Subject: Air-driven rotary table for our assembly machines

We build small assembly machines and need a pneumatic rotary table to turn parts over or hand them on. A gripper or arm bolts to the table and swings between two end positions. We expect to take 4,000 a year.

The swing is 190 degrees. Each end must be adjustable inwards by at least 80 degrees from outside, with a scale the setter can read to 5 degrees. We need a theoretical 2.2 N m at 0.5 MPa. The shop air wanders between 0.4 and 0.6 MPa, and the end positions must not move with it or have play. The most we supply is 0.7 MPa; proof pressure is 1.2 MPa.

The heaviest load is 14 kg, compact and centred (0.03 kg m2), turned at 90 degrees a second. Light tools of up to 0.001 kg m2 turn at 450 degrees a second. At the table face allow 147 N sideways, together with 137 N downwards acting 29 mm off the axis.

Keep it within 165 mm long, 80 mm wide and 60 mm high, everything included, and under 1.2 kg. An 8 mm cable bundle must pass up through the middle. It works indoors on filtered air, at 5 to 60 °C.

It has to fit what we already have:
- Tools: eight M6 holes on a 43 mm circle, a 28 H9 recess for a 5 mm long spigot, a 60 h9 rim and a 4 mm pin.
- Machine: two screws 76 mm apart, M8 from above or M10 from below; four M6 holes in the top on 76 x 34 mm; a 17 mm spigot 2.5 mm long underneath; a 4 mm pin at 26.5 and 26.5 mm from the axis, above or below.
- Air: M5 fittings, at one end or on the sides.
- Sensing: our 4 mm round cylinder switches, on either long side.
- Stops: our M12 x 1 shock absorbers must be able to replace yours.

**Design reasoning**

**What the swing asks for**

Torque comes first. Accelerating 0.03 kg m2 to 1.57 rad/s in 0.1 s takes 0.47 N m, so the 2.2 N m is there for arms that work against something. Stopping is harder. The heavy load brings ½ × 0.03 × 1.57² = 0.037 J to the stop, and the light one ½ × 0.001 × 7.85² = 0.031 J. The end position also has to be hard and free of play, which a rubber buffer alone can't give.

I look at a vane first, since it is compact. Its rectangular edge needs corner seals, though, and M12 x 1 stops would need a separate arm to strike. A piston with rack teeth has round seals and a flat end that a stop can meet squarely.

One rack or two? With an 18 mm piston, 0.5 MPa gives 254 mm² × 0.5 = 127 N. Two racks on opposite sides of a pinion of 8.8 mm pitch radius give 2 × 127 × 8.8 = 2.24 N m. One rack of the same bore needs twice the radius and so twice the 29.2 mm stroke, with a rack 29 mm longer too, which makes the unit at least 204 mm long against 165. One larger piston needs a 25.5 mm bore, which with the same walls lifts the table face from 54 to 61.5 mm against 60. A single rack also pushes the pinion sideways throughout the swing, while two cancel until one meets its stop. So it is two racks.

**Ends without play**

Each rack has its own M12 x 1 bolt, both at the same end of the unit. At either end of the swing one rack rests on its bolt while air still pushes the other. That clamps the pinion between them and takes out the backlash.

Each bolt carries a nitrile pad standing 1 mm proud. The pad yields that millimetre under about 80 N, which stores ½ × 80 × 1 = 0.04 J, and then the piston meets the bolt's steel rim. At 0.4 MPa the two pistons press with 204 N, so the rim always decides the angle. One turn moves the end by 6.5 degrees, and 14.6 turns take away half the swing. A flanged nut locks the bolt on a rubber-and-steel washer that seals the thread. The bolt unscrews from outside, so a pad is changed without opening a cap.

**Pinion, racks and bearings**

Module 0.8 with 22 teeth gives the 8.8 mm radius and still leaves room for a 9 mm bore. At 0.7 MPa a rack passes 178 N. Over its narrowest tooth width of 9.2 mm that is 178 / (9.2 × 0.8 × 0.33) = 73 MPa in bending, or 146 MPa if the root's notch doubles it, against about 240 MPa in fatigue for stainless 303 and more for 42CrMo4 with hardened teeth. I choose 303 because it cuts freely and is practically non-magnetic, so it doesn't short-circuit the two magnets in each rack's back that work the switches. Split acetal rings keep the steel off the bore.

For the table I consider one bearing alone. The sideways load and the offset load together tilt it with 147 × 16.5 + 137 × 29 = 6.4 N m, and a single-row bearing would rock in its own clearance. A second bearing at the pinion's foot, 32 mm lower, turns that moment into a couple of 200 N. The upper one, a 6806 of 30 x 42 x 7, then carries about 347 N radially, and the lower, a 6801, 200 N. When a rack rests on its bolt, though, both racks push the pinion the same way, with 2 × 178 = 356 N at 0.7 MPa. That adds up to 117 N above and 239 N below, so the bearings see at most 464 and 439 N, against static ratings near 2.9 and 0.9 kN. The upper bearing sets the height and the foot slides in the lower one, so the two don't fight.

Six M4 screws pull table and pinion together across the upper inner ring. At 1 N m each they clamp with about 7.5 kN. With friction of 0.1 at 15.6 mm radius that holds 11.7 N m against the 3.1 N m that 0.7 MPa produces. The dowel only clocks the table.

**Getting air to four chambers**

Each port must feed the stop end of one bore and the far end of the other. Outside pipes would use up width and get in the way of the switches. Instead two 3 mm channels run the length of the body, and two slanted drillings in the rear cap cross the air over. A pressed ball shuts each drilling. O-rings lie in grooves in the body's ends, so the caps can shift on their screws without disturbing the seal. The gear room stays unpressurised, so the pinion needs no seal.

The body is a 6063-T6 extrusion. At 4,000 a year a die for the profile is reasonable, and it gives the channels and switch grooves without long drilling. The bores are then machined and hard anodised. The mounting holes sit between the bores, with 1.5 mm of metal left beside the M10 thread.

The caps are die-cast in A380, because chambers, screw notches and wall-evening pockets then come from the die. Drilling opens pores, so both are impregnated. At proof pressure the two sealed areas of about 450 mm² push a cap off with 2 × 450 × 1.2 = 1.08 kN. Four M4 screws at 1.5 N m hold it with about 7.5 kN.

**Putting it together**

The lower bearing goes into the body first. Each rack enters with only its trailing seal and is pushed on until its leading groove stands out of the far end, where the second seal goes on. Both seals thus enter heel first. The trailing seal then lies at the edge of the gear room's opening, so I sink that edge with 8 degree ramps.

Plugs keyed on the racks' end flats hold them square and at equal and opposite depths while the pinion is lowered into mesh. One tooth of error would skew the swing by 16 degrees. Bearing retainer, table, caps, stops and nuts follow. There is no wiring inside; the customer's cable passes up the middle.

**Check against the brief**

- Torque: met in theory, 2.24 N m against 2.2 at 0.5 MPa. I expect friction to leave about 1.8 N m, to be tested.
- Swing and adjustment: met, 190 degrees and 95 degrees at each end against 80. The scale has ticks every 5 degrees or closer.
- End positions: met from 0.4 to 0.6 MPa. Below about 0.2 MPa the pad no longer closes fully and the angle depends on the rubber.
- Speed: met. At 450 degrees a second the air in a channel runs at 69 × 254 / 7.1 = 2500 mm/s, which costs under 0.001 MPa.
- Stopping: not shown, and to be tested. The pad's 0.04 J barely covers the 0.037 J of the heavy load. At 0.7 MPa the driving air adds up to 356 N × 1 mm = 0.36 J over the last millimetre unless outlet throttles hold it back, so the customer must fit and set them. The heavy load needs a pad that stores more, or shock absorbers, before release.
- Loads: met by the bearings, as above.
- Size: met, 146 mm over the bolts, about 70 mm over the port plugs, 54 mm high, against 165, 80 and 60.
- Mass: met by estimate, 650 g of housing and stops + 135 g of table and pinion + 2 × 108 g of racks = 1.0 kg against 1.2.
- Cable: met, 9 mm at the narrowest against 8.
- Tool, machine and air interfaces: met as drawn, with recesses 6.5 and 3 mm deep for the 5 and 2.5 mm spigots. Tool screws may enter only 10 mm, because the retainer lies 0.5 mm below the table.
- Switches: the grooves fit; the switching points are to be tested.
- Shock absorbers: the thread fits; their reach, 12 mm from the cap's outer face to the piston, and sealing at 0.7 MPa are to be worked out from the customer's drawing, then tested.
- Proof pressure: every unit is to be tested at 1.2 MPa, outward and from port to port.
- Temperature: nitrile and acetal suit 5 to 60 °C; sealing and friction at both ends of that range are to be tested.

One hazard and two trade-offs remain. If a bolt is backed out over 0.9 mm beyond 190 degrees, the other piston lands on a post in the rear cap, with no pad to soften it. The bolt needs a mark at that limit, which isn't in the model yet. The pinion's short neck needs a small 24 mm hob. Impregnation is an extra operation on both caps, and I have not costed it.

design.py (build123d, millimetres) builds the pieces and their assembly, and ends with product, the parts list, where each made piece names the folder of its shop programs. Its other words: bodies: what moves as one, the first standing still; joins: how the copies of a body hold; joints: a tree, each at 0 in the pose drawn; after: joints that move first; holds_by: the pair that keeps a setting, or hand, or load; flexible: thin and springy; stops: copies that meet at the end of a range; couples: gears, screws, belts and cables; cables: drawn only; order: each copy with the way it comes from, and how far; show: about six seconds of the product at work; stands: false if it is held, hung or bolted down; mounted: what a wall, door or bench holds; comes_out: pulls right out; bends: pressed aside as the other moves; carries: the load of its use; yearly: how many are made in a year; spec: the ratings, loads, sizes and flows of such a product; drives: what moves each axis; tools: tool points with their payload. Part 1 of 2:

FILE: design.py
import math
from collections import namedtuple

from build123d import *


# Fasteners: pitch, tap drill, clearance hole, head diameter
PITCH = {3: 0.5, 4: 0.7, 5: 0.8, 6: 1.0, 10: 1.5, 12: 1.0}
TAP_DRILL = {3: 2.5, 4: 3.3, 5: 4.2, 6: 5.0, 10: 8.5, 12: 11.0}
CLEAR = {3: 3.4, 4: 4.5}
CLOSE_CLEAR = {4: 4.3}  # ISO 273 fine
HEAD_D = {3: 5.5, 4: 7.0}
KEY_AF = {3: 2.5, 4: 3.0}
POINT = 140  # drills of the mill and the lathe
JIG_POINT = 118  # drills of the drill jig
LEAD = 0.3  # lead-in at the mouths of holes
REAM_STOCK, REAM_SHORT = 0.2, 0.6

# Body
BODY_L, BODY_W, BODY_H = 95, 65, 37
BODY_EDGE, END_EDGE = 1.0, 0.3
BORE_Z = 16
BORE_D, BORE_Y = 18, 15.5
BORE_LEAD_L, BORE_LEAD_ANGLE = 1.5, 20  # lead-in for the piston seals
WINDOW_SHIFT, WINDOW_RAMP = 1.7, 8  # ramps that sink the edge where the gear room opens into each bore
CHANNEL_D, CHANNEL_Y, CHANNEL_Z = 3, 23, 30  # lengthwise air channels
SWITCH_D, SWITCH_THROAT, SWITCH_IN = 4.3, 3.5, 2.0  # groove for a 4 mm round cylinder switch
SWITCH_ZS = (BORE_Z - 6, BORE_Z + 6)
RIB_LINE_W, RIB_LINE_DEPTH = 0.6, 0.25
RIB_LINE_ZS = (BORE_Z - 2, BORE_Z + 2)
MOUNT_X, MOUNT_SINK_D, MOUNT_SINK_DEPTH, MOUNT_LEAD = 38, 14, 8.5, 0.5  # seats an ISO 4762 M8 head
MOUNT_M, MOUNT_THREAD = 10, 15  # from below
TOP_Y, TOP_M, TOP_THREAD = 17, 6, 8
PIN_AT, PIN_D, PIN_DEPTH = (-26.5, -26.5), 4, 4  # takes an ISO 2338 4 mm dowel
CENTRING_D, CENTRING_DEPTH, CENTRING_CLEAR = 17, 2.5, 0.5  # H9 register in the mounting face, and the room over a spigot that fills it
GEAR_ROOM_D = 22
FLANGE_ROOM_D, FLANGE_ROOM_Z = 38.5, 30
CORD, GLAND_W, GLAND_DEPTH = 1.2, 1.6, 0.9  # O-rings and their grooves in the body's ends
BORE_RING_R, TIP_RING_R = 10.85, 3.1  # centre lines of the O-rings
CHANNEL_RING_D = 4

# Bearings: bore, outside, width, the inner ring's outside, the outer ring's inside
UPPER = (30, 42, 7, 33.8, 38.2)  # 6806
LOWER = (12, 21, 5, 14.9, 18.1)  # 6801
RING_CORNER = 0.3
UPPER_Z, LOWER_Z = 34, CENTRING_DEPTH + CENTRING_CLEAR
UPPER_TOP, LOWER_TOP = UPPER_Z + UPPER[2], LOWER_Z + LOWER[2]
SEAT_PRESS = 0.01  # M6 seat of the lower bearing

# Caps; their own x runs across the body, y up and z outward from the joint face
CAP_T, CAP_CORNER, CAP_EDGE = 11, 0.8, 0.4
CAP_LOW, CAP_HIGH = 0.5, BODY_H - 0.3  # short of both mounting faces, wherever the cap sits on its screws
DRAFT, CORE_DRAFT, CORE_FILLET = 1.5, 3.0, 0.6
CAP_GROOVE_W, CAP_GROOVE_DEPTH = 4.7, 4.3  # lets a 4 mm switch through to the body's groove
NOTCH_W, NOTCH_DEPTH = 8.2, 4.4
CAP_M, CAP_SCREW_L, CAP_THREAD = 4, 16, 10.6
CAP_SCREWS = [(-10.5, 32.2), (10.5, 32.2), (25, 5), (-25, 5)]
PORT_M, PORT_Y, PORT_Z, PORT_THREAD = 5, 25, 30, 4.5  # M5 x 0.8 air ports
SIDE_PORT_AT = 5.5
AIR_D, SIDE_WAY_L = 3, 12.5  # drilling from a side port to its chamber
FEED_R, FEED_AT, FEED_DEPTH = 3.5, 10.5, 4.4  # the stop cap's chambers lap the bores and leave the stop threads whole
# Cored pockets that keep the castings' walls even, each a slot (middle, length, width, angle, depth)
POCKET_DEPTH, SHORT_POCKET = 8, 5.4
CAP_POCKETS = [((0, 4.5), 14, 4, 0, POCKET_DEPTH), ((0, 32.6), 8.5, 4, 0, POCKET_DEPTH), *[((s * 29.3, BORE_Z), 4, 2.5, 90, SHORT_POCKET) for s in (-1, 1)]]
STOP_CAP_SIDE_POCKETS = [(16.2, 33.6, 3.1, 3, 0), (5.8, 26.4, 3.1, 3, 0), (22.7, BORE_Z - 0.5, 5, 2.2, 90), (14, 2.7, 9, 2, 0)]
STOP_CAP_POCKETS = [((0, 18), 20, 5.5, 90, POCKET_DEPTH), *[((s * y, z), *slot, SHORT_POCKET) for s in (-1, 1) for y, z, *slot in STOP_CAP_SIDE_POCKETS]]
REAR_CAP_POCKETS = [((0, 11), 5.6, 5, 90, POCKET_DEPTH), ((-28.8, 27), 2.9, 2.8, 0, SHORT_POCKET), ((28.6, 25.9), 2.5, 2.4, 0, SHORT_POCKET), ((-17, 33.9), 2.7, 2.6, 0, SHORT_POCKET), ((17, 32.6), 4.6, 3, 90, SHORT_POCKET)]
CORED = 0.6  # left in a cored hole for the drill
# Slanted air ways of the rear cap, each shut by a ball pressed into a reamed seat. A wider drill goes first, so that none cuts deeper than ten diameters.
Way = namedtuple("Way", "side ball height at slope drills")
NEAR_WAY = Way(side=-1, ball=3.175, height=33.2, at=3.4, slope=17, drills=[(3, 30)])  # no finer drill reaches so deep
FAR_WAY = Way(side=1, ball=4.5, height=32.5, at=7.4, slope=23.5, drills=[(4.2, 13), (3.6, 43)])
BALL_SUNK, BALL_PRESS = 0.3, 0.03
# Chambers of the rear cap. The far one is shallow where the far way runs under it, and reaches out to the near way's landing.
LANDING, LANDING_R, SHALLOW_DEPTH = (-2, 25.1), 2, 3.9
SUMP_AT, SUMP_R = (16.4, 14), 6.5
NEAR_CHAMBER_AT, NEAR_CHAMBER_R = (-15.2, 15.5), 8.7  # drawn back from the near way
ANVIL_D = 6  # a post in each chamber, on which the piston lands flat if a stop is backed out too far

# Gearing
MODULE, TEETH, PRESSURE_ANGLE, BACKLASH = 0.8, 22, 20, 0.06
PITCH_R = MODULE * TEETH / 2
TOOTH_PITCH = math.pi * MODULE
MM_PER_DEG = math.radians(PITCH_R)
SWING = 190
STROKE = SWING * MM_PER_DEG

# Rack piston, along its own x with the teeth toward +y
RACK_L, RACK_D, RACK_EDGE = 64, 17.6, 0.4
RACK_GAPS, RACK_FLAT_L = 17, 45.2  # with a stop backed out, the piston meets its cap before its head meets the pinion
RACK_PITCH_Y = BORE_Y - PITCH_R
RACK_TIP_Y = RACK_PITCH_Y + MODULE
RACK_GROOVE_W, CENTRE_DEPTH = 3, 1.8
WEAR_X, WEAR_ROOT_D = 23.7, 15
SEAL_X, SEAL_ROOT_D = 27.8, 13
WEAR_W, WEAR_PLAY, WEAR_SLIT = 2.9, 0.1, 0.8
SEAL_W, SEAL_LIP = 2.6, 0.35
MAGNET_D, MAGNET_T, MAGNET_X, MAGNET_FLOOR = 8, 3, 12, 4.2
MAGNET_POCKET_D = MAGNET_D + 0.1
CLIP_T, CLIP_D = 0.3, MAGNET_D + 0.4  # its teeth as they spring

# Pinion, at its height in the product
NECK_D, NECK_FILLET = 12.8, 0.5
FOOT_SHOULDER_D, FOOT_SHOULDER_Z = 14.4, LOWER_TOP + 0.5  # the foot floats in the lower bearing, since the upper one sets the height
GEAR_W = 10.6
GEAR_Z0, GEAR_Z1 = BORE_Z - GEAR_W / 2, BORE_Z + GEAR_W / 2
RELIEF_W, RELIEF_DEPTH = 0.7, 0.15  # run-out for the grinding wheel
SHOULDER_D = 32
HEAD_Z0, HEAD_Z1 = 32.8, 38  # the neck under the head lets a 24 mm hob run out
JOURNAL_DS = (LOWER[0] - 0.01, UPPER[0] + 0.005)  # g5, sliding in the lower bearing; k5 in the upper
DOWEL_D, DOWEL_L, DOWEL_R, DOWEL_OUT = 3, 8, 12, 2.4  # over the first tooth; the table's pilot enters before it
DOWEL_FIT = 0.02  # tight in the pinion, free in the table

# Bearing retainer
RING_D, RING_TOP, RING_EDGE = 61, 43.5, 0.8
RING_Z = BODY_H + 0.25  # clear of the body, so that it always clamps the bearing
RING_SEAT_D = UPPER[1] + 0.04
RING_M, RING_SCREW_L, RING_SCREW_R, RING_THREAD = 3, 10, 25.75, 7.8
RING_SINK_D, RING_SINK_DEPTH = 6.5, 3.3
INDEX_LINES, INDEX_D, INDEX_DEPTH = 4, 1.587, 0.2

# Table
TABLE_D, TABLE_Z, TABLE_TOP, TABLE_EDGE = 60, 44, 54, 1.0  # h9 register
RECESS_D, RECESS_Z, RECESS_LEAD = 28, 47.5, 1.0  # H9 register
WELL_D, WELL_Z, THROUGH_D = 26, 43.3, 9
PILOT_D = UPPER[0] - 0.04  # centres the table in the bearing
HUB_D, HUB_Z = 33, HEAD_Z1 + 0.3  # clear of the pinion, so that the screws clamp the inner ring between both shoulders
DOWEL_SLOT_L, DOWEL_SLOT_DEPTH = 3.6, 2.6  # radial, so that the dowel clocks the table and the pilot alone centres it
TOOL_M, TOOL_HOLES, TOOL_R = 6, 8, 21.5
SLOT_ANGLE, SLOT_L, SLOT_DEPTH = 202.5, 6, 4.5  # takes an ISO 2338 4 mm dowel
TABLE_M, TABLE_SCREWS, TABLE_SCREW_L, TABLE_SCREW_R, TABLE_SCREW_ANGLE = 4, 6, 12, 9, 30
TICK_D, TICK_DEPTH = 0.794, 0.1  # ticks as wide as the smallest cutter leaves them
TICKS = [(3.6, (0,)), (3, (10, 15, 20, 25, 30, 35)), (2.4, (-8, -6, -4, -2, 2, 4, 6, 8))]  # length, and angles from each tool hole

# Stops
STOP_M, STOP_Y, STOP_L, STOP_EDGE = 12, 14, 40.5, 0.7  # M12 x 1, as for a shock absorber
STOP_KEY, STOP_KEY_DEPTH = 6, 6
# The pad, of 80 Shore A, gives by 18% under 80 N and takes 0.04 J; it then fills 82% of its seat, and the piston rests on the bolt's steel rim
PAD_D, PAD_T, PAD_PROUD, PAD_EDGE = 6.4, 5.5, 1.0, 0.5
PAD_FOOT_D, PAD_FOOT_T = 8.6, 1.2  # snaps into the seat's undercut
PAD_VENT_D = 1.5  # no air is trapped behind the pad
PAD_SEAT_D, PAD_SEAT_DEPTH = 8, PAD_T - PAD_PROUD
UNDERCUT_D, UNDERCUT_W = PAD_FOOT_D, 1.3
WASHER_D, WASHER_T = 20, 2.2
WASHER_BEAD, WASHER_LIP, GASKET_SQUEEZE = 0.25, 0.7, 0.1  # free rubber beyond the fitted size; the lip fills the thread's root
NUT_AF, NUT_H, NUT_CONE = 15, 7.8, 0.8
NUT_CORNER_R = NUT_AF / 2 / math.cos(math.radians(30))
NUT_FLANGE_D, NUT_FLANGE_T, NUT_HEX_Z, NUT_EDGE = 20, 1.8, 2.8, 0.7
PLUG_D, PLUG_T, PLUG_L, PLUG_KEY, PLUG_GASKET = 8, 1.9, 3.6, 2.5, 0.5

TABLE_ANGLE = 14.5  # of the first tool hole
MID_ANGLE = 90  # the same at mid stroke
NUT_ANGLES = (32, 42)
TURNED = TABLE_ANGLE - MID_ANGLE
RACK_X = TURNED * MM_PER_DEG
STOP_X = -(RACK_L + STROKE) / 2
CAP_X = BODY_L / 2
BORE_LEAD = BORE_LEAD_L * math.tan(math.radians(BORE_LEAD_ANGLE))
SIDES = (-1, 1)  # near, far
BASE = (Align.CENTER, Align.CENTER, Align.MIN)
STOP_END, REAR_END = Plane((-CAP_X, 0, 0), x_dir=(0, -1, 0), z_dir=(-1, 0, 0)), Plane.YZ.offset(CAP_X)


def polar(r, angle):
    return r * math.cos(math.radians(angle)), r * math.sin(math.radians(angle))


MOUNT_HOLES = [(s * MOUNT_X, 0) for s in SIDES]
TOP_HOLES = [(-MOUNT_X, -TOP_Y), (MOUNT_X, -TOP_Y), (MOUNT_X, TOP_Y), (-MOUNT_X, TOP_Y)]
RING_HOLES = [polar(RING_SCREW_R, 45 + 90 * k) for k in range(4)]
TOOL_SPOTS = [polar(TOOL_R, 360 / TOOL_HOLES * k) for k in range(TOOL_HOLES)]
TABLE_SPOTS = [polar(TABLE_SCREW_R, TABLE_SCREW_ANGLE + 360 / TABLE_SCREWS * k) for k in range(TABLE_SCREWS)]
BORES = [(s * BORE_Y, BORE_Z) for s in SIDES]
CHANNELS = [(s * CHANNEL_Y, CHANNEL_Z) for s in SIDES]
STOPS = [(s * STOP_Y, BORE_Z) for s in SIDES]
PORTS = [(s * PORT_Y, PORT_Z) for s in SIDES]
# Centre lines of the oval O-rings, each round a bore and the way that feeds it
STOP_OVALS = [((bore, BORE_RING_R), (channel, TIP_RING_R)) for bore, channel in zip(BORES, CHANNELS)]
REAR_OVAL = ((BORES[1], BORE_RING_R), (LANDING, TIP_RING_R))


def tip(d, angle=POINT):
    """Length of a drill's point."""
    return d / 2 / math.tan(math.radians(angle / 2))


def drilled_depth(m, thread):
    """Full-diameter depth of the hole for a blind thread."""
    return round(thread + 1.5 * PITCH[m] + 0.1, 1)


def turned(outline, axis=Axis.Z):
    """A solid of revolution from (radius, length) corners."""
    with BuildPart() as part:
        with BuildSketch(Plane.XZ):
            Polygon(*(outline if axis == Axis.Z else [(x, r) for r, x in outline]), align=None)
        revolve(axis=axis)
    return part.part


def hole(d, depth, lead=0.0, point=POINT):
    """A drilled hole that goes down from z = 0."""
    mouth = [(d / 2 + lead + 0.5, 0.5), (d / 2, -lead)] if lead else [(d / 2, 0.5)]
    return turned([(0, 0.5), *mouth, (d / 2, -depth), (0, -depth - (tip(d, point) if point else 0))])


def tapped(m, thread, drilled=None, point=POINT):
    """A blind tapped hole that goes down from z = 0."""
    core, drilled = TAP_DRILL[m], drilled or drilled_depth(m, thread)
    return turned([(0, 0.5), (m / 2 + LEAD + 0.5, 0.5), (m / 2, -LEAD), (m / 2, -thread), (core / 2, -thread), (core / 2, -drilled), (0, -drilled - tip(core, point))])


def reamed(d, depth, lead=LEAD):
    """A blind reamed hole that goes down from z = 0; the drill goes a little deeper."""
    r, drill, drilled = d / 2, round(d - REAM_STOCK, 1) / 2, depth + REAM_SHORT
    return turned([(0, 0.5), (r + lead + 0.5, 0.5), (r, -lead), (r, -depth), (drill, -depth), (drill, -drilled), (0, -drilled - tip(2 * drill))])


def slot(length, width, depth):
    """A blind slot along x with a chamfered mouth, that goes down from z = 0."""
    with BuildPart() as cutter:
        with BuildSketch():
            SlotOverall(length, width)
        extrude(amount=-depth)
        with BuildSketch():
            SlotOverall(length + 2 * LEAD, width + 2 * LEAD)
        extrude(amount=-LEAD, taper=45)
    return cutter.part


def oval_points(big, small, inset=0.0):
    """The four tangent points, anticlockwise, of an oval round two circles, each (middle, radius)."""
    (start, r0), (end, r1) = big, small
    toward = math.degrees(math.atan2(end[1] - start[1], end[0] - start[0]))
    spread = math.degrees(math.acos((r0 - r1) / math.dist(start, end)))
    at = lambda centre, r, angle: tuple(c + v for c, v in zip(centre, polar(r - inset, angle)))
    return at(start, r0, toward - spread), at(end, r1, toward - spread), at(end, r1, toward + spread), at(start, r0, toward + spread)


def oval(big, small, inset=0.0):
    a, b, c, d = oval_points(big, small, inset)
    with BuildSketch() as sketch:
        with BuildLine():
            first = Line(a, b)
            TangentArc(b, c, tangent=first % 1)
            second = Line(c, d)
            TangentArc(d, a, tangent=second % 1)
        make_face()
    return sketch.sketch


def oval_gland(big, small):
    return oval(big, small, -GLAND_W / 2) - oval(big, small, GLAND_W / 2)


def body_outline():
    with BuildSketch() as outline:
        Rectangle(BODY_W, BODY_H, align=(Align.CENTER, Align.MIN))
        chamfer(outline.vertices(), BODY_EDGE)
    return outline.sketch


def body_section():
    """The extruded section, with y across and z up as its x and y."""
    with BuildSketch() as section:
        add(body_outline())
        with Locations([(s * (BODY_W / 2 - SWITCH_IN), z) for s in SIDES for z in SWITCH_ZS]):
            Circle(SWITCH_D / 2, mode=Mode.SUBTRACT)
        with Locations([(s * BODY_W / 2, z) for s in SIDES for z in SWITCH_ZS]):
            Rectangle(2 * SWITCH_IN, SWITCH_THROAT, mode=Mode.SUBTRACT)
        with Locations([(s * BODY_W / 2, z) for s in SIDES for z in RIB_LINE_ZS]):
            Polygon((-RIB_LINE_DEPTH, 0), (0, -RIB_LINE_W / 2), (RIB_LINE_DEPTH, 0), (0, RIB_LINE_W / 2), align=None, mode=Mode.SUBTRACT)
        with Locations(CHANNELS):
            Circle(CHANNEL_D / 2, mode=Mode.SUBTRACT)
    return section.sketch


def window_ramps():
    """Two cones back to back along x. They stand off a bore's axis toward the pinion, and leave whole the side that bears the wear rings."""
    r, slope = BORE_D / 2, math.tan(math.radians(WINDOW_RAMP))
    length = WINDOW_SHIFT / slope + 1
    return turned([(0, -length), (r - length * slope, -length), (r, 0), (r - length * slope, length), (0, length)], Axis.X)


def make_body():
    top, bottom = Plane.XY.offset(BODY_H), Plane.XY.reverse()
    lower_r, upper_r, room_r = (LOWER[1] - SEAT_PRESS) / 2, UPPER[1] / 2, GEAR_ROOM_D / 2
    with BuildPart() as body:
        extrude(Plane.YZ * body_outline(), CAP_X, both=True)
        chamfer(body.edges().filter_by(Axis.X, reverse=True), END_EDGE)
        extrude(Plane.YZ * (body_outline() - body_section()), CAP_X + 1, both=True, mode=Mode.SUBTRACT)
        # Cylinder bores, with a lead-in for the seals, and the threads of the cap screws
        r = BORE_D / 2
        with Locations([(0, y, z) for y, z in BORES]):
            add(turned([(0, -CAP_X), (r + BORE_LEAD, -CAP_X), (r, BORE_LEAD_L - CAP_X), (r, CAP_X - BORE_LEAD_L), (r + BORE_LEAD, CAP_X), (0, CAP_X)], Axis.X), mode=Mode.SUBTRACT)
        with Locations([(0, s * (BORE_Y - WINDOW_SHIFT), BORE_Z) for s in SIDES]):
            add(window_ramps(), mode=Mode.SUBTRACT)
        with Locations(STOP_END, REAR_END), Locations(CAP_SCREWS):
            add(tapped(CAP_M, CAP_THREAD), mode=Mode.SUBTRACT)
        # O-ring grooves
        with BuildSketch(STOP_END):
            for ring in STOP_OVALS:
                add(oval_gland(*ring))
        extrude(amount=-GLAND_DEPTH, mode=Mode.SUBTRACT)
        with BuildSketch(REAR_END):
            add(oval_gland(*REAR_OVAL))
            with Locations(BORES[0]):
                Circle(BORE_RING_R + GLAND_W / 2)
                Circle(BORE_RING_R - GLAND_W / 2, mode=Mode.SUBTRACT)
            with Locations(CHANNELS):
                Circle(CHANNEL_RING_D / 2 + CORD)
        extrude(amount=-GLAND_DEPTH, mode=Mode.SUBTRACT)
        # Register, both bearing seats and the gear room, in one line
        add(turned([(0, 0), (CENTRING_D / 2 + LEAD, 0), (CENTRING_D / 2, LEAD), (CENTRING_D / 2, LOWER_Z), (lower_r, LOWER_Z),
                    (lower_r, LOWER_TOP - LEAD), (lower_r + LEAD, LOWER_TOP), (room_r, LOWER_TOP),
                    (room_r, FLANGE_ROOM_Z), (FLANGE_ROOM_D / 2, FLANGE_ROOM_Z), (FLANGE_ROOM_D / 2, UPPER_Z), (upper_r, UPPER_Z), (upper_r, BODY_H - LEAD), (upper_r + LEAD, BODY_H), (0, BODY_H)]), mode=Mode.SUBTRACT)
        # Mounting holes
        with Locations(top), Locations(MOUNT_HOLES):
            add(hole(MOUNT_SINK_D, MOUNT_SINK_DEPTH, MOUNT_LEAD, None), mode=Mode.SUBTRACT)
        with Locations(bottom), Locations(MOUNT_HOLES):
            add(tapped(MOUNT_M, MOUNT_THREAD, BODY_H), mode=Mode.SUBTRACT)
        with Locations(top), Locations(TOP_HOLES):
            add(tapped(TOP_M, TOP_THREAD), mode=Mode.SUBTRACT)
        with Locations(top), Locations(RING_HOLES):
            add(tapped(RING_M, RING_THREAD), mode=Mode.SUBTRACT)
        with Locations(Plane((*PIN_AT, BODY_H)), Plane((*PIN_AT, 0), z_dir=(0, 0, -1))):
            add(reamed(PIN_D, PIN_DEPTH), mode=Mode.SUBTRACT)
    return body.part


def core(sketch, depth):
    """The steel of the die that forms a hollow in a cap's joint face."""
    with BuildPart() as steel:
        extrude(sketch, depth, dir=(0, 0, 1), taper=CORE_DRAFT)
        fillet(steel.edges().group_by(Axis.Z)[-1], CORE_FILLET)
    return steel.part


def cap_outside():
    """What both die castings share: the drafted block with its switch grooves and screw notches."""
    with BuildPart() as cap:
        with BuildSketch() as outline:
            with Locations((0, (CAP_LOW + CAP_HIGH) / 2)):
                Rectangle(BODY_W, CAP_HIGH - CAP_LOW)
            with Locations([(s * BODY_W / 2, z) for s in SIDES for z in SWITCH_ZS]):
                SlotOverall(2 * CAP_GROOVE_DEPTH, CAP_GROOVE_W, mode=Mode.SUBTRACT)
            columns = outline.vertices().group_by(Axis.X)
            fillet(columns[0] + columns[-1], CAP_CORNER)
        extrude(amount=CAP_T, taper=DRAFT)
        fillet(cap.edges().group_by(Axis.Z)[-1], CAP_EDGE)
        with BuildSketch(Plane.XY.offset(CAP_T - NOTCH_DEPTH)):
            with Locations([(y, z + math.copysign(NOTCH_W / 2, z - BORE_Z)) for y, z in CAP_SCREWS]):
                SlotCenterToCenter(NOTCH_W, NOTCH_W, rotation=90)
        extrude(amount=NOTCH_DEPTH, taper=-CORE_DRAFT, mode=Mode.SUBTRACT)
    return cap.part


def stop_cap_outside():
    with BuildPart() as cap:
        add(cap_outside())
        with BuildSketch(Plane.XY.offset(CAP_T)):
            with Locations(PORTS):
                Circle((TAP_DRILL[PORT_M] - CORED) / 2)
        extrude(amount=-drilled_depth(PORT_M, PORT_THREAD), taper=CORE_DRAFT, mode=Mode.SUBTRACT)
    return cap.part


def cored(outside, pockets):
    """A cap with its screw holes and pockets."""
    with BuildPart() as cap:
        add(outside)
        with BuildSketch():
            with Locations(CAP_SCREWS):
                Circle((CLOSE_CLEAR[CAP_M] - CORED) / 2)
        extrude(amount=CAP_T, taper=CORE_DRAFT, mode=Mode.SUBTRACT)
        for middle, length, width, angle, depth in CAP_POCKETS + pockets:
            with BuildSketch(mode=Mode.PRIVATE) as pocket:
                with Locations(middle):
                    SlotOverall(length, width, rotation=angle)
            add(core(pocket.sketch, depth), mode=Mode.SUBTRACT)
    return cap.part


def stop_cap_casting():
    with BuildPart() as cap:
        add(cored(stop_cap_outside(), STOP_CAP_POCKETS))
        # Each chamber joins a bore to its channel and port
        for bore, channel in zip(BORES, CHANNELS):
            feed = [b + (c - b) * FEED_AT / math.dist(bore, channel) for b, c in zip(bore, channel)]
            add(core(oval((feed, FEED_R), (channel, CHANNEL_D / 2)), FEED_DEPTH), mode=Mode.SUBTRACT)
        with BuildSketch():
            with Locations(STOPS):
                Circle((TAP_DRILL[STOP_M] - CORED) / 2)
        extrude(amount=CAP_T, taper=CORE_DRAFT, mode=Mode.SUBTRACT)
    return cap.part


def side_face(side, at):
    """Half the width of a cap, at a distance from its joint face."""
    return side * (BODY_W / 2 - at * math.tan(math.radians(DRAFT)))


def side_port(side):
    """The mouth of a side port, square to the drafted face."""
    out, up = polar(1, DRAFT)
    return Plane((side_face(side, SIDE_PORT_AT), PORT_Z, SIDE_PORT_AT), x_dir=(0, 1, 0), z_dir=(side * out, 0, up))


def make_stop_cap():
    """The stop threads run through its whole thickness."""
    outer = Plane.XY.offset(CAP_T)
    with BuildPart() as cap:
        add(stop_cap_casting())
        with Locations(CAP_SCREWS):
            Hole(CLOSE_CLEAR[CAP_M] / 2)
        with Locations(outer), Locations(STOPS):
            add(hole(STOP_M, CAP_T, LEAD, None), mode=Mode.SUBTRACT)
        # End ports and side ports meet, and a drilling leads on to the chamber
        with Locations(outer), Locations(PORTS):
            add(tapped(PORT_M, PORT_THREAD), mode=Mode.SUBTRACT)
        for s in SIDES:
            with Locations(side_port(s)):
                add(tapped(PORT_M, PORT_THREAD, point=JIG_POINT), mode=Mode.SUBTRACT)
                add(hole(AIR_D, SIDE_WAY_L, point=JIG_POINT), mode=Mode.SUBTRACT)
    return cap.part


def way_mouth(way):
    """The plane in which a slanted air way of the rear cap begins."""
    out, up = polar(1, way.slope)
    return Plane((side_face(way.side, way.at), way.height, way.at), z_dir=(way.side * out, up, 0))


def seat_depth(way):
    """The ball stops on the step between its seat and the way."""
    return round(BALL_SUNK + way.ball / 2 + math.sqrt(way.ball**2 - way.drills[0][0] ** 2) / 2, 1)


def anvil():
    top = ANVIL_D / 2
    root = top + POCKET_DEPTH * math.tan(math.radians(CORE_DRAFT))
    with BuildPart() as post:
        add(turned([(0, 0), (top, 0), (root, POCKET_DEPTH), (root + 2 * CORE_FILLET, POCKET_DEPTH), (root + 2 * CORE_FILLET, POCKET_DEPTH + 1), (0, POCKET_DEPTH + 1)]))
        fillet([e for e in post.edges().filter_by(GeomType.CIRCLE) if math.isclose(e.radius, root)], CORE_FILLET)
    return post.part


def rear_cap_casting():
    with BuildPart() as cap:
        add(cored(cap_outside(), REAR_CAP_POCKETS))
        # Chambers behind both pistons
        add(core(oval((BORES[1], BORE_D / 2), (LANDING, LANDING_R)), SHALLOW_DEPTH), mode=Mode.SUBTRACT)
        for middle, r, depth in ((LANDING, LANDING_R - 0.1, SHORT_POCKET), (SUMP_AT, SUMP_R, POCKET_DEPTH), (NEAR_CHAMBER_AT, NEAR_CHAMBER_R, POCKET_DEPTH)):
            with BuildSketch(mode=Mode.PRIVATE) as chamber:
                with Locations(middle):
                    Circle(r)
            add(core(chamber.sketch, depth), mode=Mode.SUBTRACT)
        with Locations(SUMP_AT, NEAR_CHAMBER_AT):
            add(anvil())
        with BuildSketch():
            with Locations(CHANNELS):
                Circle(CHANNEL_D / 2)
        extrude(amount=POCKET_DEPTH, taper=CORE_DRAFT, mode=Mode.SUBTRACT)
    return cap.part


def make_rear_cap():
    with BuildPart() as cap:
        add(rear_cap_casting())
        with Locations(CAP_SCREWS):
            Hole(CLOSE_CLEAR[CAP_M] / 2)
        # Each channel crosses over to the other bore
        for way in (NEAR_WAY, FAR_WAY):
            with Locations(way_mouth(way).offset(1)):
                for d, depth in way.drills:
                    add(hole(d, depth + 1, point=JIG_POINT), mode=Mode.SUBTRACT)
                add(hole(way.ball - BALL_PRESS, seat_depth(way) + 1, point=None), mode=Mode.SUBTRACT)
    return cap.part


def retainer_outline():
    r, seat, lip = RING_D / 2, RING_SEAT_D / 2, FLANGE_ROOM_D / 2
    h, deep = RING_TOP - RING_Z, UPPER_TOP - RING_Z
    return [(seat + LEAD, 0), (r - LEAD, 0), (r, LEAD), (r, h - RING_EDGE), (r - RING_EDGE, h), (lip + LEAD, h), (lip, h - LEAD), (lip, deep), (seat, deep), (seat, LEAD)]


def make_retainer():
    h = RING_TOP - RING_Z
    with BuildPart() as ring:
        add(turned(retainer_outline()))
        with Locations(Plane.XY.offset(h)), Locations(RING_HOLES):
            CounterBoreHole(CLEAR[RING_M] / 2, RING_SINK_D / 2, RING_SINK_DEPTH)
        # Index lines
        with PolarLocations(RING_D / 2 + INDEX_D / 2 - INDEX_DEPTH, INDEX_LINES):
            Cylinder(INDEX_D / 2, h, align=BASE, mode=Mode.SUBTRACT)
    return ring.part


def table_outline():
    """The outside from the hub up, and the inside from the face down."""
    r, recess, well, bore, pilot = TABLE_D / 2, RECESS_D / 2, WELL_D / 2, THROUGH_D / 2, PILOT_D / 2
    outside = [(pilot - LEAD, HUB_Z), (pilot, HUB_Z + LEAD), (pilot, UPPER_TOP), (HUB_D / 2, UPPER_TOP), (HUB_D / 2, TABLE_Z), (r - LEAD, TABLE_Z), (r, TABLE_Z + LEAD),
               (r, TABLE_TOP - TABLE_EDGE), (r - TABLE_EDGE, TABLE_TOP)]
    inside = [(recess + RECESS_LEAD, TABLE_TOP), (recess, TABLE_TOP - RECESS_LEAD), (recess, RECESS_Z), (well + LEAD, RECESS_Z), (well, RECESS_Z - LEAD), (well, WELL_Z),
              (bore + LEAD, WELL_Z), (bore, WELL_Z - LEAD)]
    return outside, inside


def make_table():
    r, (outside, inside) = TABLE_D / 2, table_outline()
    with BuildPart() as table:
        add(turned([(THROUGH_D / 2, HUB_Z), *outside, *inside]))
        with Locations(Plane.XY.offset(TABLE_TOP)), Locations(TOOL_SPOTS):
            add(hole(TOOL_M, TABLE_TOP - TABLE_Z, LEAD, None), mode=Mode.SUBTRACT)
        with Locations(TABLE_SPOTS):
            Hole(CLEAR[TABLE_M] / 2, WELL_Z)
        # Slots for the user's pin and for the pinion's dowel
        with PolarLocations(TOOL_R, 1, SLOT_ANGLE), Locations((0, 0, TABLE_TOP)):
            add(slot(SLOT_L, PIN_D, SLOT_DEPTH), mode=Mode.SUBTRACT)
        with Locations(Plane((DOWEL_R, 0, HUB_Z), x_dir=(1, 0, 0), z_dir=(0, 0, -1))):
            add(slot(DOWEL_SLOT_L, DOWEL_D + DOWEL_FIT, DOWEL_SLOT_DEPTH), mode=Mode.SUBTRACT)
        # Scale
        for length, angles in TICKS:
            with BuildSketch(Plane.XY.offset(TABLE_Z)):
                with Locations([polar(r + TICK_D / 2 - TICK_DEPTH, 360 / TOOL_HOLES * k + a) for k in range(TOOL_HOLES) for a in angles]):
                    Circle(TICK_D / 2)
            extrude(amount=length, mode=Mode.SUBTRACT)
    return table.part


def gear_section():
    """Involute teeth, the first on +x."""
    alpha = math.radians(PRESSURE_ANGLE)
    base, root, outside = PITCH_R * math.cos(alpha), PITCH_R - 1.25 * MODULE, PITCH_R + MODULE
    involute = lambda a: math.tan(a) - a
    half = lambda r: math.degrees((TOOTH_PITCH / 2 - BACKLASH) / 2 / PITCH_R + involute(alpha) - involute(math.acos(min(base / r, 1))))
    radii = [base + (outside - base) * k / 4 for k in range(5)]
    step = 360 / TEETH
    with BuildSketch() as gear:
        with BuildLine():
            for a in (step * k for k in range(TEETH)):
                Line(polar(root, a - half(base)), polar(base, a - half(base)))
                Spline(*[polar(r, a - half(r)) for r in radii])
                RadiusArc(polar(outside, a - half(outside)), polar(outside, a + half(outside)), -outside)
                Spline(*[polar(r, a + half(r)) for r in reversed(radii)])
                Line(polar(base, a + half(base)), polar(root, a + half(base)))
                RadiusArc(polar(root, a + half(base)), polar(root, a + step - half(base)), -root)
        make_face()
    return gear.sketch


def pinion_outline(stock=0.0):
    """The outside of the blank, from foot to head; stock is left on the journals for grinding."""
    foot, head = (d / 2 + stock for d in JOURNAL_DS)
    shoulder, neck, gear = FOOT_SHOULDER_D / 2, NECK_D / 2, PITCH_R + MODULE
    return [(foot - LEAD - stock, LOWER_Z), (foot, LOWER_Z + LEAD + stock), (foot, FOOT_SHOULDER_Z), (shoulder, FOOT_SHOULDER_Z), (shoulder, GEAR_Z0), (gear - 0.5, GEAR_Z0), (gear, GEAR_Z0 + 0.5), (gear, GEAR_Z1),
            (neck, GEAR_Z1), (neck, HEAD_Z0), (SHOULDER_D / 2 - LEAD, HEAD_Z0), (SHOULDER_D / 2, HEAD_Z0 + LEAD), (SHOULDER_D / 2, UPPER_Z),
            (head, UPPER_Z), (head, HEAD_Z1 - LEAD - stock), (head - LEAD - stock, HEAD_Z1)]


def make_pinion():
    with BuildPart() as pinion:
        add(turned([(THROUGH_D / 2, LOWER_Z), *pinion_outline(), (THROUGH_D / 2, HEAD_Z1)]))
        fillet([e for e in pinion.edges().filter_by(GeomType.CIRCLE).filter_by_position(Axis.Z, GEAR_Z1, HEAD_Z0) if math.isclose(e.radius, NECK_D / 2)], NECK_FILLET)
        for d, z in zip(JOURNAL_DS, (FOOT_SHOULDER_Z - RELIEF_W, UPPER_Z)):
            add(turned([(d / 2 - RELIEF_DEPTH, z), (d / 2 + 1, z), (d / 2 + 1, z + RELIEF_W), (d / 2 - RELIEF_DEPTH, z + RELIEF_W)]), mode=Mode.SUBTRACT)
        with BuildSketch(Plane.XY.offset(GEAR_Z0)):
            Circle(PITCH_R + 2 * MODULE)
            add(gear_section(), mode=Mode.SUBTRACT)
        extrude(amount=GEAR_Z1 - GEAR_Z0, mode=Mode.SUBTRACT)
        with Locations(Plane.XY.offset(HEAD_Z1)), Locations(TABLE_SPOTS):
            add(hole(TABLE_M, HEAD_Z1 - HEAD_Z0, LEAD, None), mode=Mode.SUBTRACT)
        with Locations((DOWEL_R, 0, HEAD_Z1)):
            add(hole(DOWEL_D - DOWEL_FIT, HEAD_Z1 - HEAD_Z0, LEAD, None), mode=Mode.SUBTRACT)
    return pinion.part


def make_rack():
    r, end = RACK_D / 2, RACK_L / 2
    half = [(r, WEAR_X), (WEAR_ROOT_D / 2, WEAR_X), (WEAR_ROOT_D / 2, WEAR_X + RACK_GROOVE_W), (r, WEAR_X + RACK_GROOVE_W), (r, SEAL_X), (SEAL_ROOT_D / 2, SEAL_X),
            (SEAL_ROOT_D / 2, SEAL_X + RACK_GROOVE_W), (r, SEAL_X + RACK_GROOVE_W), (r, end - RACK_EDGE), (r - RACK_EDGE, end), (0, end)]
    flank = math.tan(math.radians(PRESSURE_ANGLE))
    gap = lambda rise: (TOOTH_PITCH / 2 + BACKLASH) / 2 + rise * flank
    with BuildPart() as rack:
        add(turned([(radius, -x) for radius, x in reversed(half)] + half, Axis.X))
        with Locations((0, RACK_TIP_Y, 0)):
            Box(RACK_FLAT_L, r, RACK_D, align=(Align.CENTER, Align.MIN, Align.CENTER), mode=Mode.SUBTRACT)
        # Flats on both end lands, level with the teeth, by which a setting plug clocks the rack in its bore
        with Locations([(s * end, RACK_TIP_Y, 0) for s in SIDES]):
            Box(2 * (end - SEAL_X) - RACK_GROOVE_W, r, RACK_D, align=(Align.CENTER, Align.MIN, Align.CENTER), mode=Mode.SUBTRACT)
        with BuildSketch():
            with Locations((0, RACK_PITCH_Y)), GridLocations(TOOTH_PITCH, 0, RACK_GAPS, 1):
                low, high = -1.25 * MODULE, 1.25 * MODULE
                Polygon((-gap(low), low), (gap(low), low), (gap(high), high), (-gap(high), high), align=None)
        extrude(amount=r, both=True, mode=Mode.SUBTRACT)
        with BuildSketch(Plane.XZ.offset(MAGNET_FLOOR)):
            with Locations([(s * MAGNET_X, 0) for s in SIDES]):
                Circle(MAGNET_POCKET_D / 2)
        extrude(amount=r, mode=Mode.SUBTRACT)
        # Centre hole
        add(turned([(0, end - CENTRE_DEPTH), (CENTRE_DEPTH * math.tan(math.radians(30)), end), (0, end)], Axis.X), mode=Mode.SUBTRACT)
    return rack.part


def make_wear_ring():
    with BuildPart() as ring:
        with BuildSketch():
            Circle((BORE_D - WEAR_PLAY) / 2)
            Circle(WEAR_ROOT_D / 2, mode=Mode.SUBTRACT)
            Rectangle(BORE_D, WEAR_SLIT, align=(Align.MIN, Align.CENTER), mode=Mode.SUBTRACT)
        extrude(amount=WEAR_W)
    return ring.part


def make_piston_seal():
    """A U-cup with its heel on z = 0, its lips drawn as they spring."""
    inside, outside = SEAL_ROOT_D / 2, BORE_D / 2
    middle = (inside + outside) / 2
    return turned([(inside, 0), (outside - 0.1, 0), (outside + SEAL_LIP, SEAL_W - 0.4), (outside - 0.4, SEAL_W), (middle + 0.25, SEAL_W / 2), (middle - 0.25, SEAL_W / 2),
                   (inside + 0.4, SEAL_W), (inside - SEAL_LIP / 2, SEAL_W - 0.4)])


def make_magnet():
    with BuildPart() as magnet:
        Cylinder(MAGNET_D / 2, MAGNET_T, align=BASE)
        chamfer(magnet.edges().filter_by(GeomType.CIRCLE), 0.15)
    return magnet.part


def make_magnet_clip():
    with BuildPart() as clip:
        with BuildSketch():
            Circle(CLIP_D / 2)
            Circle(MAGNET_D / 4, mode=Mode.SUBTRACT)
            with PolarLocations(MAGNET_D / 2, 6):
                Circle(0.8, mode=Mode.SUBTRACT)
        extrude(amount=CLIP_T)
    return clip.part


def make_stop_bolt():
    """Its tip is on z = 0."""
    r, seat, undercut, ledge = STOP_M / 2, PAD_SEAT_D / 2, UNDERCUT_D / 2, PAD_SEAT_DEPTH - UNDERCUT_W
    with BuildPart() as bolt:
        add(turned([(0, PAD_SEAT_DEPTH), (undercut, PAD_SEAT_DEPTH), (undercut, ledge), (seat, ledge), (seat, LEAD), (seat + LEAD, 0),
                    (r - STOP_EDGE, 0), (r, STOP_EDGE), (r, STOP_L - STOP_EDGE), (r - STOP_EDGE, STOP_L), (0, STOP_L)]))
        with BuildSketch(Plane.XY.offset(STOP_L)):
            RegularPolygon(STOP_KEY / 2, 6, major_radius=False)
        extrude(amount=-STOP_KEY_DEPTH, mode=Mode.SUBTRACT)
    return bolt.part


def pad_section():
    """Half the pad's section; its nose is on z = 0."""
    vent, r, foot, ledge = PAD_VENT_D / 2, PAD_D / 2, PAD_FOOT_D / 2, PAD_T - PAD_FOOT_T
    with BuildSketch() as section:
        Polygon((vent, 0), (r, 0), (r, ledge), (foot, ledge), (foot, PAD_T - PAD_EDGE), (foot - PAD_EDGE, PAD_T), (vent, PAD_T), align=None)
        fillet([v for v in section.vertices() if math.isclose(v.X, r)], PAD_EDGE)
    return section.sketch


def make_cushion_pad():
    with BuildPart() as pad:
        revolve(Plane.XZ * pad_section(), Axis.Z)
    return pad.part


def nut_section(bore):
    """Half the nut's section, before its flats are formed."""
    r = NUT_FLANGE_D / 2
    with BuildSketch() as section:
        Polygon((bore / 2, 0), (r, 0), (r, NUT_FLANGE_T), (NUT_CORNER_R, NUT_HEX_Z), (NUT_CORNER_R, NUT_H - NUT_CONE), (NUT_AF / 2 - LEAD, NUT_H), (bore / 2, NUT_H), align=None)
        fillet(section.vertices().group_by(Axis.X)[-1], NUT_EDGE)
    return section.sketch


def make_lock_nut():
    with BuildPart() as nut:
        revolve(Plane.XZ * nut_section(STOP_M), Axis.Z)
        with BuildSketch(Plane.XY.offset(NUT_HEX_Z)):
            Circle(NUT_FLANGE_D / 2)
            RegularPolygon(NUT_AF / 2, 6, major_radius=False, mode=Mode.SUBTRACT)
        extrude(amount=NUT_H, mode=Mode.SUBTRACT)
    return nut.part


def make_seal_washer():
    """Its lip and the bead on each face are drawn as they spring."""
    r, bore = WASHER_D / 2, STOP_M / 2
    middle = (r + bore) / 2
    below = [(bore - WASHER_LIP, 0.6), (bore + LEAD, 0), (middle - 1, 0), (middle - 0.5, -WASHER_BEAD), (middle + 0.5, -WASHER_BEAD), (middle + 1, 0), (r, 0)]
    with BuildPart() as washer:
        add(turned(below + [(radius, WASHER_T - z) for radius, z in reversed(below)]))
        fillet(washer.edges().filter_by(GeomType.CIRCLE).sort_by(SortBy.RADIUS)[-2:], 0.5)
    return washer.part


def make_port_plug():
    with BuildPart() as plug:
        Cylinder(PLUG_D / 2, PLUG_T, align=BASE)
        chamfer(plug.edges().sort_by(Axis.Z)[-1], LEAD)
        add(turned([(0, -PLUG_L), (PORT_M / 2 - 0.5, -PLUG_L), (PORT_M / 2, 0.5 - PLUG_L), (PORT_M / 2, 0), (0, 0)]))
        with BuildSketch(Plane.XY.offset(PLUG_T)):
            RegularPolygon(PLUG_KEY / 2, 6, major_radius=False, rotation=15)
        extrude(amount=-PLUG_KEY, mode=Mode.SUBTRACT)
    return plug.part


def make_plug_gasket():
    """Drawn at its free thickness."""
    low, high = -GASKET_SQUEEZE / 2, PLUG_GASKET + GASKET_SQUEEZE / 2
    return turned([(PORT_M / 2, low), (PLUG_D / 2, low), (PLUG_D / 2, high), (PORT_M / 2, high)])


def make_o_ring(bore):
    with BuildPart() as ring:
        Torus((bore + CORD) / 2, CORD / 2)
    return ring.part


def make_oval_ring(length):
    """An O-ring as it lies in an oval groove, the small end on +x."""
    path = oval(((0, 0), BORE_RING_R), ((length, 0), TIP_RING_R)).wire()
    with BuildPart() as ring:
        with BuildSketch(Plane(path @ 0, z_dir=path % 0)):
            Circle(CORD / 2)
        sweep(path=path)
    return ring.part


def make_ball(d):
    with BuildPart() as ball:
        Sphere(d / 2)
    return ball.part


def make_inner_ring(bearing):
    bore, _, width, ring, _ = bearing
    return turned([(bore / 2, RING_CORNER), (bore / 2 + RING_CORNER, 0), (ring / 2, 0), (ring / 2, width), (bore / 2 + RING_CORNER, width), (bore / 2, width - RING_CORNER)])


def make_outer_ring(bearing):
    _, outside, width, ring, inside = bearing
    shield = ring / 2 + 0.05
    return turned([(inside / 2, 0), (outside / 2, 0), (outside / 2, width), (inside / 2, width), (inside / 2, width - 0.3), (shield, width - 0.3), (shield, 0.3), (inside / 2, 0.3)])


def make_screw(m, length):
    """ISO 4762."""
    r, edge = HEAD_D[m] / 2, m / 10
    with BuildPart() as screw:
        add(turned([(0, -length), (m / 2 - edge, -length), (m / 2, edge - length), (m / 2, 0), (r, 0), (r, m - edge), (r - edge, m), (0, m)]))
        with BuildSketch(Plane.XY.offset(m)):
            RegularPolygon(KEY_AF[m] / 2, 6, major_radius=False)
        extrude(amount=-0.55 * m, mode=Mode.SUBTRACT)
    return screw.part


def make_dowel():
    with BuildPart() as dowel:
        Cylinder(DOWEL_D / 2, DOWEL_L, align=BASE)
        chamfer(dowel.edges().filter_by(GeomType.CIRCLE), LEAD)
    return dowel.part


# Where the groups stand
STOP_CAP, REAR_CAP = STOP_END.location, REAR_END.location
TABLE = Rot(0, 0, TABLE_ANGLE)
RACKS = [Rot(0, 0, turn) * Pos(RACK_X, -BORE_Y, BORE_Z) for turn in (0, 180)]
RACK_ENDS = [rack * Plane((0, 0, 0), x_dir=(0, 0, 1), z_dir=(s, 0, 0)).location for rack in RACKS for s in SIDES]
POCKETS = [rack * Plane.XZ.offset(MAGNET_FLOOR).location * Pos(s * MAGNET_X, 0) for rack in RACKS for s in SIDES]
STOP_SEATS = [STOP_CAP * Pos(-y, z, CAP_T) for y, z in STOPS]
STOP_TIPS = [STOP_CAP * Pos(-y, z, -STOP_X - CAP_X) for y, z in STOPS]
PLUG_SEATS = [STOP_CAP * side_port(-s).location for s in SIDES]


def ball_place(way):
    return way_mouth(way).offset(-way.ball / 2 - BALL_SUNK).location


def oval_place(bore, end):
    return Pos(*bore, -GLAND_DEPTH / 2) * Rot(0, 0, math.degrees(math.atan2(end[1] - bore[1], end[0] - bore[0])))

if __name__ == "__main__":
    rack, wear_ring, piston_seal, magnet, clip = make_rack(), make_wear_ring(), make_piston_seal(), make_magnet(), make_magnet_clip()
    bolt, pad, nut, washer, plug, gasket = make_stop_bolt(), make_cushion_pad(), make_lock_nut(), make_seal_washer(), make_port_plug(), make_plug_gasket()
    cap_screw, table_screw, ring_screw = make_screw(CAP_M, CAP_SCREW_L), make_screw(TABLE_M, TABLE_SCREW_L), make_screw(RING_M, RING_SCREW_L)
    front_ring, channel_ring = make_oval_ring(math.dist(BORES[0], CHANNELS[0])), make_o_ring(CHANNEL_RING_D)
    assembly = Compound(children=[
        Location() * make_body(),  # Body-1
        STOP_CAP * make_stop_cap(),  # Stop cap-1
        REAR_CAP * make_rear_cap(),  # Rear cap-1
        Pos(0, 0, RING_Z) * make_retainer(),  # Bearing retainer-1
        TABLE * make_table(),  # Table-1
        TABLE * make_pinion(),  # Pinion-1
        TABLE * Pos(DOWEL_R, 0, HEAD_Z1 + DOWEL_OUT - DOWEL_L) * make_dowel(),  # Dowel-1
        Pos(0, 0, UPPER_Z) * make_outer_ring(UPPER),  # Upper bearing outer ring-1
        Pos(0, 0, UPPER_Z) * make_inner_ring(UPPER),  # Upper bearing inner ring-1
        Pos(0, 0, LOWER_Z) * make_outer_ring(LOWER),  # Lower bearing outer ring-1
        Pos(0, 0, LOWER_Z) * make_inner_ring(LOWER),  # Lower bearing inner ring-1
        *[place * rack for place in RACKS],  # Rack piston
        *[end * Pos(0, 0, WEAR_X + (RACK_GROOVE_W - WEAR_W) / 2) * wear_ring for end in RACK_ENDS],  # Wear ring
        *[end * Pos(0, 0, SEAL_X) * piston_seal for end in RACK_ENDS],  # Piston seal
        *[pocket * magnet for pocket in POCKETS],  # Magnet
        *[pocket * Pos(0, 0, MAGNET_T) * clip for pocket in POCKETS],  # Magnet clip
        *[place * bolt for place in STOP_TIPS],  # Stop bolt
        *[place * Pos(0, 0, -PAD_PROUD) * pad for place in STOP_TIPS],  # Cushion pad
        *[seat * washer for seat in STOP_SEATS],  # Seal washer
        *[seat * Pos(0, 0, WASHER_T) * Rot(0, 0, angle) * nut for seat, angle in zip(STOP_SEATS, NUT_ANGLES)],  # Lock nut
        *[seat * gasket for seat in PLUG_SEATS],  # Plug gasket
        *[seat * Pos(0, 0, PLUG_GASKET) * plug for seat in PLUG_SEATS],  # Port plug
        *[STOP_CAP * oval_place(bore, channel) * front_ring for bore, channel in zip(BORES, CHANNELS)],  # Stop cap O-ring
        REAR_CAP * oval_place(BORES[1], LANDING) * make_oval_ring(math.dist(BORES[1], LANDING)),  # Crossover O-ring-1
        REAR_CAP * Pos(*BORES[0], -GLAND_DEPTH / 2) * make_o_ring(2 * BORE_RING_R - CORD),  # Bore O-ring-1
        *[REAR_CAP * Pos(*channel, -GLAND_DEPTH / 2) * channel_ring for channel in CHANNELS],  # Channel O-ring
        REAR_CAP * ball_place(NEAR_WAY) * make_ball(NEAR_WAY.ball),  # Small passage ball-1
        REAR_CAP * ball_place(FAR_WAY) * make_ball(FAR_WAY.ball),  # Large passage ball-1
        *[cap * Pos(*spot, CAP_T - NOTCH_DEPTH) * cap_screw for cap in (STOP_CAP, REAR_CAP) for spot in CAP_SCREWS],  # Cap screw
        *[Pos(*spot, RING_TOP - RING_SINK_DEPTH) * ring_screw for spot in RING_HOLES],  # Retainer screw
        *[TABLE * Pos(*spot, WELL_Z) * table_screw for spot in TABLE_SPOTS],  # Table screw
    ])


def copies(piece, *numbers):
    return [f"{piece}-{n}" for n in numbers]


def thread(male, d, start, end):
    return {"male": male, "d": d, "pitch": PITCH[d], "from": start, "to": end}


def rack_copies(n):
    return [f"Rack piston-{n}", *(copy for piece in ("Magnet", "Magnet clip", "Wear ring", "Piston seal") for copy in copies(piece, 2 * n - 1, 2 * n))]


def rack_steps(n, name, way):
    """A rack goes in with its trailing seal only, and on until its leading groove stands out of the other end, where it takes the second seal.
    So both seals enter heel first, and no lip crosses the window to the gear room."""
    trailing, leading, out = 2 * n - 1, 2 * n, [0, SIDES[n - 1], 0]
    through = [-v * (CAP_X - SEAL_X - RACK_X) for v in way]
    steps = [{"put": [f"Rack piston-{n}"]},
             {"put": copies("Magnet", trailing, leading), "from": out, "travel": 10},
             {"put": copies("Magnet clip", trailing, leading), "from": out, "travel": 10},
             {"put": copies("Wear ring", trailing, leading), "in_place": "opened"},
             {"put": copies("Piston seal", trailing), "in_place": "opened"}]
    return [{"group": name, "steps": steps},
            {"put": [f"@{name}"], "from": way, "travel": 75},
            {"put": copies("Piston seal", leading), "in_place": "opened", "aside": {copy: through for step in steps for copy in step["put"]}}]


UP, FRONT, REAR = [0, 0, 1], [-1, 0, 0], [1, 0, 0]
SUPPLY_MPA, MOST_MPA, PROOF_MPA = 0.5, 0.7, 1.2
RADIAL_N, AXIAL_N, USEFUL_NMM = 147, 137, 1840
TORQUE_PER_MPA = 2 * math.pi * BORE_D**2 / 4 * PITCH_R / 1000
SWING_RANGE = [-TURNED - SWING / 2, -TURNED + SWING / 2]
SETTING = math.floor(360 * STROKE / 2 / PITCH[STOP_M])
NUT_OFF = 360 * math.ceil((STOP_L - STOP_X - CAP_X - CAP_T - WASHER_T) / PITCH[STOP_M] + 1)
STOP_NAMES = list(zip((1, 2), SIDES, ("near", "far")))
PAINT, ANODISED, DARK_NICKEL = "#c6c5c1 paint", "aluminium", "#77726e steel"

product = {
    "name": "Pneumatic rotary table, twin rack, size 20",
    "yearly": 4000,
    "pieces": {
        "Body": {"folder": "body", "material": "aluminium 6063-T6", "finish": ANODISED},
        "Stop cap": {"folder": "stop_cap", "material": "aluminium A380", "finish": PAINT, "threads": [thread(False, STOP_M, [*spot, 0], [*spot, CAP_T]) for spot in STOPS]},
        "Rear cap": {"folder": "rear_cap", "material": "aluminium A380", "finish": PAINT},
        "Bearing retainer": {"folder": "bearing_retainer", "material": "aluminium 6061-T6", "finish": ANODISED},
        "Table": {"folder": "table", "material": "aluminium 6061-T6", "finish": ANODISED},
        "Pinion": {"folder": "pinion", "material": "alloy steel 42CrMo4", "finish": "blackened steel"},
        "Rack piston": {"folder": "rack_piston", "material": "stainless steel 303", "finish": "stainless steel"},
        "Wear ring": {"folder": "wear_ring", "material": "acetal (POM)", "finish": "#e9e6dc plastic", "flexible": True},
        "Stop bolt": {"folder": "stop_bolt", "material": "bolt steel 23MnB4", "finish": DARK_NICKEL, "threads": [thread(True, STOP_M, [0, 0, 0], [0, 0, STOP_L])]},
        "Cushion pad": {"folder": "cushion_pad", "material": "rubber NBR", "finish": "black rubber"},
        "Lock nut": {"folder": "lock_nut", "material": "cold-heading steel C10C", "finish": "#8c8885 steel", "threads": [thread(False, STOP_M, [0, 0, 0], [0, 0, NUT_H])]},
        "Upper bearing outer ring": {"bought": "ball bearing 6806-2Z 30x42x7", "material": "bearing steel 100Cr6", "finish": "steel", "grams": 16},
        "Upper bearing inner ring": {"bought": "ball bearing 6806-2Z 30x42x7", "material": "bearing steel 100Cr6", "finish": "steel", "grams": 9},
        "Lower bearing outer ring": {"bought": "BEARING 6801"},
        "Lower bearing inner ring": {"bought": "BEARING 6801"},
        "Dowel": {"bought": f"ISO2338 {DOWEL_D}x{DOWEL_L}"},
        "Piston seal": {"bought": "pneumatic piston lip seal 18x13x2.6 NBR", "material": "rubber NBR", "finish": "black rubber", "grams": 0.3},
        "Magnet": {"bought": f"MAGNET {MAGNET_D}x{MAGNET_T}"},
        "Magnet clip": {"bought": "self-locking push-in retaining clip for an 8 mm bore", "material": "spring steel", "finish": "blackened steel", "grams": 0.1, "flexible": True},
        "Seal washer": {"bought": "thread seal washer M12, NBR on a steel core", "material": "rubber NBR", "finish": "black rubber", "grams": 2},
        "Port plug": {"bought": "pneumatic blanking plug M5 with hexagon socket", "material": "steel", "finish": "steel", "grams": 1.2, "threads": [thread(True, PORT_M, [0, 0, 0], [0, 0, -PLUG_L])]},
        "Plug gasket": {"bought": "port sealing washer M5, NBR on a steel core", "material": "rubber NBR", "finish": "black rubber", "grams": 0.1},
        "Stop cap O-ring": {"bought": "O-ring 24x1.2 NBR", "material": "rubber NBR", "finish": "black rubber", "grams": 0.2},
        "Crossover O-ring": {"bought": "O-ring 26x1.2 NBR", "material": "rubber NBR", "finish": "black rubber", "grams": 0.2},
        "Bore O-ring": {"bought": f"ORING {2 * BORE_RING_R - CORD:g}x{CORD}", "material": "rubber NBR"},
        "Channel O-ring": {"bought": f"ORING {CHANNEL_RING_D}x{CORD}", "material": "rubber NBR"},
        "Small passage ball": {"bought": f"BALL {NEAR_WAY.ball}"},
        "Large passage ball": {"bought": f"BALL {FAR_WAY.ball}"},
        "Cap screw": {"bought": f"ISO4762 M{CAP_M}x{CAP_SCREW_L}", "finish": "steel"},
        "Retainer screw": {"bought": f"ISO4762 M{RING_M}x{RING_SCREW_L}"},
        "Table screw": {"bought": f"ISO4762 M{TABLE_M}x{TABLE_SCREW_L}", "finish": "steel"},
    },
    "bodies": {
        "housing": ["Body-1"],
        "table": ["Table-1", "Pinion-1", "Dowel-1", "Upper bearing inner ring-1", "Lower bearing inner ring-1", *copies("Table screw", *range(1, TABLE_SCREWS + 1))],
        "near rack": rack_copies(1),
        "far rack": rack_copies(2),
        "near stop": ["Stop bolt-1", "Cushion pad-1"],
        "far stop": ["Stop bolt-2", "Cushion pad-2"],
        "near nut": ["Lock nut-1"],
        "far nut": ["Lock nut-2"],
    },
    "joins": [
        ["Lower bearing outer ring-1", "Body-1", "press"],
        ["Upper bearing inner ring-1", "Pinion-1", "press"],
        ["Dowel-1", "Pinion-1", "press"],
        ["Small passage ball-1", "Rear cap-1", "press"],
        ["Large passage ball-1", "Rear cap-1", "press"],
        *[[f"Cushion pad-{n}", f"Stop bolt-{n}", "snap"] for n in (1, 2)],
        *[[f"Magnet clip-{n}", f"Rack piston-{(n + 1) // 2}", "press"] for n in (1, 2, 3, 4)],
    ],
    "joints": [
        {"name": "swing", "type": "hinge", "on": "housing", "moves": "table", "at": [0, 0, TABLE_TOP], "axis": UP, "range": SWING_RANGE},
        {"name": "near stroke", "type": "slide", "on": "housing", "moves": "near rack", "at": [RACK_X, -BORE_Y, BORE_Z], "axis": REAR, "range": [a * MM_PER_DEG for a in SWING_RANGE]},
        {"name": "far stroke", "type": "slide", "on": "housing", "moves": "far rack", "at": [-RACK_X, BORE_Y, BORE_Z], "axis": FRONT, "range": [a * MM_PER_DEG for a in SWING_RANGE]},
        # Each bolt takes up to half the swing away, 6.5 degrees a turn, so the swing can be set from 190 degrees down to none.
        # A bolt also screws right out, to change its pad; its range is only that of the setting
        *[{"name": f"{name} setting", "type": "screw", "on": "housing", "moves": f"{name} stop", "at": [-CAP_X - CAP_T, s * STOP_Y, BORE_Z], "axis": REAR, "pitch": PITCH[STOP_M],
           "range": [0, SETTING], "after": {"swing": -TURNED, f"{name} lock": SETTING}, "holds_by": [f"Lock nut-{n}", f"Seal washer-{n}"]} for n, s, name in STOP_NAMES],
        *[{"name": f"{name} lock", "type": "screw", "on": f"{name} stop", "moves": f"{name} nut", "at": [-CAP_X - CAP_T - WASHER_T, s * STOP_Y, BORE_Z], "axis": FRONT, "pitch": PITCH[STOP_M],
           "range": [0, NUT_OFF], "comes_out": True, "holds_by": [f"Lock nut-{n}", f"Seal washer-{n}"]} for n, s, name in STOP_NAMES],
    ],
    "couples": [
        {"follows": "near stroke", "drive": "swing", "ratio": MM_PER_DEG, "between": ["Rack piston-1", "Pinion-1"]},
        {"follows": "far stroke", "drive": "swing", "ratio": MM_PER_DEG, "between": ["Rack piston-2", "Pinion-1"]},
    ],
    "stops": [
        {"joint": "swing", "at": SWING_RANGE[0], "between": ["Rack piston-1", "Stop bolt-1"]},
        {"joint": "swing", "at": SWING_RANGE[1], "between": ["Rack piston-2", "Stop bolt-2"]},
    ],
    "bends": [[f"Cushion pad-{n}", f"Rack piston-{n}"] for n in (1, 2)],
    # 2 x 127 N x 8.8 mm at 0.5 MPa, and the peak at 0.7 MPa. These are theoretical, as the trade rates them; friction leaves about 1.8 N m.
    "drives": [{"joint": "swing", "by": ["Body-1", "Rack piston-1"], "rated": round(SUPPLY_MPA * TORQUE_PER_MPA, 1), "peak": round(MOST_MPA * TORQUE_PER_MPA, 1), "speed": 450}],
    # The user's throttles set the speed so that the load brings no more than the pads' 0.04 J to a stop: the full payload, compact and centred
    # (0.03 kg m2), turns at 90 degrees a second and brings 0.037 J; the top speed is for loads up to 0.0013 kg m2.
    "tools": [{"on": "Table-1", "at": [0, 0, TABLE_TOP], "payload_kg": round(AXIAL_N / 9.81)}],
    # Supply: air alone, 0.15 to 0.7 MPa from an outside 5/2 valve. The near port turns the table anticlockwise and the far port turns it back.
    # There are no electrics: the user's switches lie in the side grooves, and the user's wires pass through the hollow pinion.
    "cables": [],
